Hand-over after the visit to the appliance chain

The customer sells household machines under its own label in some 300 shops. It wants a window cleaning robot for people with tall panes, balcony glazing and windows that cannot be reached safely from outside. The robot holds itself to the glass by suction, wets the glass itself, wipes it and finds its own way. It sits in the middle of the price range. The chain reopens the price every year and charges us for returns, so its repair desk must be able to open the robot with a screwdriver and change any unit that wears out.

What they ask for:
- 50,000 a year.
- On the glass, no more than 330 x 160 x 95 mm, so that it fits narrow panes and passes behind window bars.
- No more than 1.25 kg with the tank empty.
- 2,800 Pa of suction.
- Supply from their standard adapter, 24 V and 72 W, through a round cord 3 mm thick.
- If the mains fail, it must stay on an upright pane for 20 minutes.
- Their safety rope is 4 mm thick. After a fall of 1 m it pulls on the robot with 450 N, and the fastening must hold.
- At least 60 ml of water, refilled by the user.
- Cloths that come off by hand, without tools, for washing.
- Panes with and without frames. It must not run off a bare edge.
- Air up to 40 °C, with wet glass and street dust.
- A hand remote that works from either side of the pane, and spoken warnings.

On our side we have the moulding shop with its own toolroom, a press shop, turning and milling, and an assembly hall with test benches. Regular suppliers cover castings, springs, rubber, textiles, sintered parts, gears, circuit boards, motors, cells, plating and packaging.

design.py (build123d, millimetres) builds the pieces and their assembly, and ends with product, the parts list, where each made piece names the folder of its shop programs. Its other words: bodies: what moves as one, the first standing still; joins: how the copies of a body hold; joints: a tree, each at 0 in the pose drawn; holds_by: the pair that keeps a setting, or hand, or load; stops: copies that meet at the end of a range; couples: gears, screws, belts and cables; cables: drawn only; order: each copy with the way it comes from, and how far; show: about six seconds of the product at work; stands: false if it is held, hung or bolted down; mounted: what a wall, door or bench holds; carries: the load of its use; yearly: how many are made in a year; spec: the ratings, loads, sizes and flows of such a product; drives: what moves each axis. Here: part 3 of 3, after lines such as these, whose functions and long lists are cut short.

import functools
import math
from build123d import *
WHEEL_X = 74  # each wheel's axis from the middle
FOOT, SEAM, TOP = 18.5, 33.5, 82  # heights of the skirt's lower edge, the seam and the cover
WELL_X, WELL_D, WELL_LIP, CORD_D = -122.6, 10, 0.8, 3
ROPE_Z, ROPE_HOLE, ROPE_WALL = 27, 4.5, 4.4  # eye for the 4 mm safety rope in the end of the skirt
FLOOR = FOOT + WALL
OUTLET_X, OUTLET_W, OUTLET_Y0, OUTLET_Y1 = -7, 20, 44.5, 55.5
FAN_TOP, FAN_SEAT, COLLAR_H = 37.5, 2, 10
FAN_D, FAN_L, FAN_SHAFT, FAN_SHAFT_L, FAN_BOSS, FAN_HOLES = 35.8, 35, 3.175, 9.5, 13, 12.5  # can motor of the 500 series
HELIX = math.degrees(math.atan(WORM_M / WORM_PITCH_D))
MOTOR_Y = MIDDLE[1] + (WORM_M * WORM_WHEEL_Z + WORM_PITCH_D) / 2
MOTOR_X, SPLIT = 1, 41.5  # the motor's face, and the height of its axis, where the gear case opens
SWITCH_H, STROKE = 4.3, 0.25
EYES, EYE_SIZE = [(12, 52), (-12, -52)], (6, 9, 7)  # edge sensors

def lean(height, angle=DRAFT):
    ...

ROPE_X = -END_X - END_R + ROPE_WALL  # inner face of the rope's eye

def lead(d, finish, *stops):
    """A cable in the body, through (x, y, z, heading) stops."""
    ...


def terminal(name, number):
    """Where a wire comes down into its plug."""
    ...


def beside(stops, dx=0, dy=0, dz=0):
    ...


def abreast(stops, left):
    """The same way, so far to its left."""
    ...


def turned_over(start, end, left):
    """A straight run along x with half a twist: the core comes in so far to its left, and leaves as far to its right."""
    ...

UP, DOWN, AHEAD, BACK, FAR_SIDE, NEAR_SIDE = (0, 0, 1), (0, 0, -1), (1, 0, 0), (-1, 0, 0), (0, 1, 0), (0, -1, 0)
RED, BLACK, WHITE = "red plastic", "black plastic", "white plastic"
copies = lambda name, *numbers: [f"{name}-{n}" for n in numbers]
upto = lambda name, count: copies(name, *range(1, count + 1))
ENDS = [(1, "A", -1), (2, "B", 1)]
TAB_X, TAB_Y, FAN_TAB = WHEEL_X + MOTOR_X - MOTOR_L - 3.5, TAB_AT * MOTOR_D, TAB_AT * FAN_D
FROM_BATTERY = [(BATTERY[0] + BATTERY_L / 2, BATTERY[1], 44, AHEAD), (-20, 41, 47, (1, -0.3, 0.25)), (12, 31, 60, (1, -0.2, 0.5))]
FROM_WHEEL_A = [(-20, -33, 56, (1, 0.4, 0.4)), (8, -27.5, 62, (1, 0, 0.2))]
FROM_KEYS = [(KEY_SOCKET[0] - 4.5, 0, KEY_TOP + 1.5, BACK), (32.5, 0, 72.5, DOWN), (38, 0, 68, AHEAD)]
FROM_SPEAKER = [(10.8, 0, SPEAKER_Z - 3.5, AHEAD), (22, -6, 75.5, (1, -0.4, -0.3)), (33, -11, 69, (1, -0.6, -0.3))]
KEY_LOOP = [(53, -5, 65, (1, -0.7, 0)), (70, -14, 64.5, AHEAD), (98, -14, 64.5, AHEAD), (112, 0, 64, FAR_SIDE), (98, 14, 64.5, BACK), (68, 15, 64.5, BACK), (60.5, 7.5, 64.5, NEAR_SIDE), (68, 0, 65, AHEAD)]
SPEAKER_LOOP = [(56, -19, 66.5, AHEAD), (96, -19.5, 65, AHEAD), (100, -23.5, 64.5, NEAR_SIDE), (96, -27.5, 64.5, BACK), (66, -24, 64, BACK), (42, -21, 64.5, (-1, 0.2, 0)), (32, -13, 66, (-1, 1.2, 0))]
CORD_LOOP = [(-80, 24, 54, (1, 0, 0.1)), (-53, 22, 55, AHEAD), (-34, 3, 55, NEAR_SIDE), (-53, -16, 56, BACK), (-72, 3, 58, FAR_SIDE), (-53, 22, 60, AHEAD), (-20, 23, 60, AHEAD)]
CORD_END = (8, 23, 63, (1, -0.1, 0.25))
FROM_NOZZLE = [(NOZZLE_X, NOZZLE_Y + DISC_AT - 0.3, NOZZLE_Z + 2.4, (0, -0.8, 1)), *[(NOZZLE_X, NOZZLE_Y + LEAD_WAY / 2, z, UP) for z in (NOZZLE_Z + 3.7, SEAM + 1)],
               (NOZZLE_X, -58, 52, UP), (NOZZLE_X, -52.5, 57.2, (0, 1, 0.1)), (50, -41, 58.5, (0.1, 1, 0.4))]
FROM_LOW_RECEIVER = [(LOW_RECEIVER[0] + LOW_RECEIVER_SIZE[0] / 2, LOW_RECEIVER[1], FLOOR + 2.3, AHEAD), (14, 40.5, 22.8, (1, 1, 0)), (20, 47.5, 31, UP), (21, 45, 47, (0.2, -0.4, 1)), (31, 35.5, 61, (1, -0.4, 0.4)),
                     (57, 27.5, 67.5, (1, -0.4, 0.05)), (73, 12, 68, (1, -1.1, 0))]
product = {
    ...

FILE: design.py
    # Rails: 24 V 3 A from the outside adapter, by the cord and fuse F1. VM: that, or the 14.8 V battery through fuse F2, D2 and Q2 when the mains fail. 3.3 V 0.3 A from U2.
    # Battery: charged by U1, which the reference U11 holds to 16.7 V +- 0.15, and 0.15 A at most. The controller U3 reads its thermistor and voltage, and stops the charge by Q4. In store Q2 and Q5 cut it off. The gauge U12 tells U3 what charge it still holds.
    # On the battery the wheels stop and the fan is held to 17 W: 20 minutes take 80% of the pack, and both pads grip at 1850 Pa, with 36 N.
    # Wheel motors A and B: H-bridges U4 and U5 on the adapter's rail, limited to 1 A by shunts, by the red and black pairs. U3 reads the shunts, and slows the wheels to keep the two within 34.5 W, less what the fan takes beyond 31.5 W. No brakes or encoders: the gyroscope U6 tells the swing, and its end at a frame.
    # Fan: bridge U10 on VM, pulsed to 14.8 V and 2.1 A, by the thick pair; it limits itself to 2.4 A, reports the current, and runs on through a reset. Atomiser: H-bridge U9 through L2. Speaker: U7.
    # Pressure sensor U8: on the tube from the duct. It finds a frameless edge ahead of a pad, by the leak as the cloth's 22 mm wide rim goes over; the edge sensors watch the flanks.
    # Edge sensors and the lower remote receiver: controller inputs, by the grey leads. Button, lamps and the upper receiver: by the six-core lead; a short press stops the wheels, a long one the fan.
    # What the controller does is up to its program, which is not written
    "cables": [
        # The cord runs on to the adapter, and is cut short
        lead(CORD_D, "black rubber", (-162, 0, 78.9, AHEAD), (-132, 0, 78.7, AHEAD), (WELL_X, 0, 69, DOWN), (WELL_X, 0, 53, DOWN), (-117, 9, 42, (0.6, 0.8, -0.1)), (-103, 21, 45, (1, 0.4, 0.5)), *CORD_LOOP, CORD_END),
        *[lead(1.3, colour, *abreast([CORD_END], 0.7 * side), (21, 20 + 1.2 * side, 68, (1, -0.2, 0)), terminal("supply", number)) for side, number, colour in ((1, 1, RED), (-1, 2, BLACK))],
        *[lead(1.3, colour, *beside(FROM_BATTERY, dy=1.6 * k), (35.5 + 2 * k, 22.5 + 1.2 * k, 68.5, (1, -0.45, 0)), terminal("battery", 2 + k)) for k, colour in ((-1, RED), (0, WHITE), (1, BLACK))],
        *[lead(1.4, colour, (1.4, side * FAN_TAB, FAN_TOP + FAN_L + 1.5, AHEAD), (18, side * 5 - 1, 73.2, (1, -0.5 * side, -0.3)), (28, side - 5.5, 67.5, (1, -0.2, -0.2)),
               (41 + side, side - 8, 68, (1, -0.2, 0)), terminal("fan", number)) for side, number, colour in ((-1, 1, RED), (1, 2, BLACK))],
        lead(1.2, RED, (TAB_X, MOTOR_Y - TAB_Y, SPLIT + 1.4, UP), (37, 30, 58, (0.5, -0.1, 1)), (47, 24.5, 66.8, (1, -0.7, 0)), terminal("wheel B", 1)),
        lead(1.2, BLACK, (TAB_X, MOTOR_Y + TAB_Y, SPLIT + 1.4, UP), (36, 40, 57, (0.3, -1, 0.6)), (50, 25.5, 66.8, (1, -1, 0)), terminal("wheel B", 2)),
        lead(1.2, RED, (-TAB_X, TAB_Y - MOTOR_Y, SPLIT + 1.4, UP), *beside(FROM_WHEEL_A, dy=1.5), (27, -25.5, 67.5, AHEAD), terminal("wheel A", 1)),
        lead(1.2, BLACK, (-TAB_X, -TAB_Y - MOTOR_Y, SPLIT + 1.4, UP), *FROM_WHEEL_A, (26.5, -27.2, 66.5, AHEAD), terminal("wheel A", 2)),
        *[lead(0.7, colour, *beside(FROM_NOZZLE, dx=0.45 * side), (52.5 + side, -31.5, 65.5, (0.1, 1, 0)), terminal("spray", number)) for side, number, colour in ((1, 1, RED), (-1, 2, BLACK))],
        *[lead(0.9, colour, *abreast(FROM_SPEAKER + SPEAKER_LOOP, 0.6 * side), terminal("speaker", number)) for side, number, colour in ((-1, 1, RED), (1, 2, BLACK))],
        lead(1.6, "grey plastic", (*EYES[0], FLOOR + EYE_SIZE[2], UP), (13, 49, 46, (0.2, -0.4, 1)), (28, 34, 63, (1, -0.4, 0.4)), (57, 25, 68.5, (1, -0.6, 0)), terminal("edge B", 2)),
        lead(1.6, "grey plastic", (*EYES[1], FLOOR + EYE_SIZE[2], UP), (-11, -49, 46, (0.2, -0.0, 1)), (6, -36, 60, (1, 0.4, 0.4)), (36, -31, 68, (1, 0.4, 0)), terminal("edge A", 2)),
        lead(1.6, "grey plastic", *FROM_LOW_RECEIVER, terminal("remote", 2)),
        # The six-core lead joins like pins, with the red core on pin 1. That lies at +y on the button board and at -y on the main board, so the lead turns over in its loop
        *[lead(0.8, WHITE if core > 1 else RED, *beside(FROM_KEYS, dy=3.5 - core), *abreast(KEY_LOOP[:1], 3.5 - core), *turned_over(*KEY_LOOP[1:3], 3.5 - core),
               *abreast(KEY_LOOP[3:], core - 3.5), (81, 1.7 * (core - 3.5), 68, (1, 0, -0.1)), terminal("keys", core)) for core in range(1, 7)],
    ],
    "order": [
        {"put": ["Base-1"]},
        {"put": [*upto("Edge sensor", 2), "Remote receiver-1"], "from": UP, "travel": 40},
        {"group": "duct", "steps": [{"put": ["Duct cover-1"]}, {"put": ["Duct gasket-1"], "from": DOWN, "travel": 10}, {"put": ["Fan gasket-1"], "from": UP, "travel": 30}]},
        {"put": ["@duct"], "from": UP, "travel": 40},
        {"put": upto("Base screw", 4), "from": UP, "travel": 30},
        *[step for n, end, side in ENDS for step in (
            {"put": [f"Bearing outer ring-{2 * n - 1}", f"Bearing inner ring-{2 * n - 1}"], "from": UP, "travel": 35},
            {"put": [f"Output shaft-{n}", f"Gear pin-{n}"], "from": UP, "travel": 45},
            {"put": [f"Output gear-{n}"], "from": UP, "travel": 30},
            {"put": [f"Middle gear-{n}"], "from": UP, "travel": 30},
            {"group": f"motor {end}", "steps": [
                {"put": [f"Wheel motor-{n}", f"Wheel motor shaft-{n}"]},
                {"put": [f"Motor plate-{n}"], "from": [side, 0, 0], "travel": 25},
                {"put": copies("Motor screw", 2 * n - 1, 2 * n), "from": [side, 0, 0], "travel": 25},
                {"put": [f"Worm-{n}"], "from": [side, 0, 0], "travel": 20},
                {"put": [f"Worm bearing outer ring-{n}", f"Worm bearing inner ring-{n}"], "from": [side, 0, 0], "travel": 10},
                {"put": [f"Worm clip-{n}"], "from": UP, "travel": 10}]},
            {"put": [f"@motor {end}"], "path": [[-side * lean(5, HELIX), 0, 5], [0, 0, 30]]},  # the worm slides in along the slanted teeth
            {"put": [f"Bearing outer ring-{2 * n}", f"Bearing inner ring-{2 * n}"], "from": UP, "travel": 20},
            # Worm, teeth and pin get 1.5 g of synthetic grease for plastics (PAO with PTFE, NLGI 2), which the lid shuts in
            {"put": [f"Gear lid-{n}"], "from": UP, "travel": 25},
            {"put": copies("Lid screw", *range(4 * n - 3, 4 * n + 1)), "from": UP, "travel": 25})],
        # Impeller and wheels are not pushed onto their hubs but moulded round them
        {"group": "impeller", "steps": [{"put": ["Impeller hub-1"]}, {"put": ["Impeller-1"], "from": UP, "travel": 10}, {"put": ["Impeller shroud-1"], "from": DOWN, "travel": 10}]},
        {"group": "fan", "steps": [
            {"put": ["Fan housing-1"]}, {"put": ["Fan motor-1", "Fan motor shaft-1"], "from": UP, "travel": 30},
            {"put": upto("Fan screw", 2), "from": DOWN, "travel": 15}, {"put": ["@impeller"], "from": DOWN, "travel": 15}]},
        {"put": ["@fan"], "from": UP, "travel": 40},  # balanced on its own motor, and changed as one unit
        {"put": copies("Base screw", 5, 6, 7, 8), "from": UP, "travel": 55},
        {"group": "nozzle", "steps": [{"put": ["Nozzle seat-1"]}, {"put": ["Atomiser-1"], "from": [0, -1, 0], "travel": 6}, {"put": ["Wick-1"], "from": [0, 1, 0], "travel": 10}]},
        {"group": "tank", "steps": [{"put": ["Tank floor-1"]}, {"put": ["Tank felt-1"], "from": UP, "travel": 12}, {"put": ["Tank-1"], "from": UP, "travel": 15},
                                    {"put": ["Tank vent-1"], "from": UP, "travel": 5}, {"put": ["@nozzle"], "from": [0, -1, 0], "travel": 35}]},
        {"put": ["@tank"], "from": UP, "travel": 60},
        {"put": copies("Base screw", 9, 10), "from": UP, "travel": 55},
        {"put": ["Battery tape-1", "Pressure tube-1"], "from": UP, "travel": 55},
        {"put": ["Battery-1"], "from": UP, "travel": 55},
        {"group": "main board", "steps": [
            {"put": ["Main board-1"]}, {"put": ["Pressure sensor-1"], "from": DOWN, "travel": 5},
            {"put": ["Supply plug-1", "Battery plug-1", "Fan plug-1", "Key lead plug-1", *upto("Small plug", 4), *upto("Sensor plug", 3)], "from": UP, "travel": 10}]},
        {"put": ["@main board"], "from": UP, "travel": 40},
        {"put": upto("Board screw", 4), "from": UP, "travel": 35},
        {"group": "button board", "steps": [{"put": ["Button board-1"]}, {"put": ["Switch-1", "Switch plunger-1"], "from": UP, "travel": 5}, {"put": ["Button board plug-1"], "from": UP, "travel": 5}]},
        {"group": "cover", "steps": [{"put": ["Top cover-1"]}, {"put": ["Speaker-1"], "from": DOWN, "travel": 8}]},
        {"group": "bezel", "steps": [{"put": ["Bezel-1"]}, {"put": ["Button-1"], "from": UP, "travel": 8}, {"put": ["@cover"], "from": UP, "travel": 12}]},
        {"group": "shell", "steps": [
            {"put": ["Shell-1"]}, {"put": ["Strain relief-1"], "from": UP, "travel": 30}, {"put": ["@button board"], "from": UP, "travel": 12},
            {"put": upto("Button board screw", 2), "from": UP, "travel": 15}, {"put": ["@bezel"], "from": UP, "travel": 12}, {"put": upto("Bezel screw", 6), "from": DOWN, "travel": 45}]},
        {"put": ["@shell"], "from": UP, "travel": 50},
        {"put": upto("Shell screw", 6), "from": DOWN, "travel": 50},
        {"put": ["Fill plug-1"], "from": DOWN, "travel": 15},
        *[step for n, end, _ in ENDS for step in (
            {"group": f"wheel {end}", "steps": [{"put": [f"Wheel hub-{n}"]}, {"put": [f"Wheel-{n}"], "from": UP, "travel": 15}, {"put": [f"Wheel seal-{n}"], "from": UP, "travel": 10}]},
            {"put": [f"@wheel {end}"], "from": DOWN, "travel": 20},
            {"put": [f"Wheel screw-{n}"], "from": DOWN, "travel": 20},
            {"group": f"cloth {end}", "steps": [{"put": [f"Pad-{n}"]}, {"put": [f"Pad elastic-{n}"], "from": UP, "travel": 10}]},
            # The hem is stretched over the ring, and its elastic draws it in behind
            {"group": f"pad {end}", "steps": [{"put": [f"Pad ring-{n}"]}, {"put": [f"@cloth {end}"], "from": DOWN, "travel": 20}]},
            {"put": [f"@pad {end}"], "from": DOWN, "travel": 20})],
    ],
    "show": [
        {"move": {"button": STROKE}, "seconds": 0.3},
        {"move": {"button": 0, "fan": 720}, "seconds": 0.7},
        {"move": {"wheel A": 30, "wheel B": 360, "fan": 2160}, "seconds": 1.25},
        {"move": {"wheel A": -30, "wheel B": -360, "fan": 5040}, "seconds": 2.5},
        {"move": {"wheel A": 0, "wheel B": 0, "fan": 6480}, "seconds": 1.25},
    ],
    # Nothing fastens the pads to the pane: 2800 Pa press them on with 55 N, and friction carries the weight
    "stands": False, "mounted": upto("Pad", 2),
    "carries": [{"on": ["Base-1"], "newtons": 60}],
    "spec": {
        "size": [291, 143, 82], "grams": 1110, "volts": 24, "watts": 72,
        "flows": [{"of": "air", "bar": 0.028, "in": [WHEEL_X + 13, 0, FOOT + 1], "out": [OUTLET_X, (OUTLET_Y0 + OUTLET_Y1) / 2, FOOT + 1], "bore": 2}],
        # The rope's jerk after a fall of 1 m stops the body's own mass: the pads have let go by then, so the wheels take none of it.
        "loads": [{"joint": "wheel B", "newton_metres": 1.6}, {"on": "Base-1", "newtons": 450, "way": [-1, 0, 0], "at": [ROPE_X, 0, ROPE_Z]}]},
}
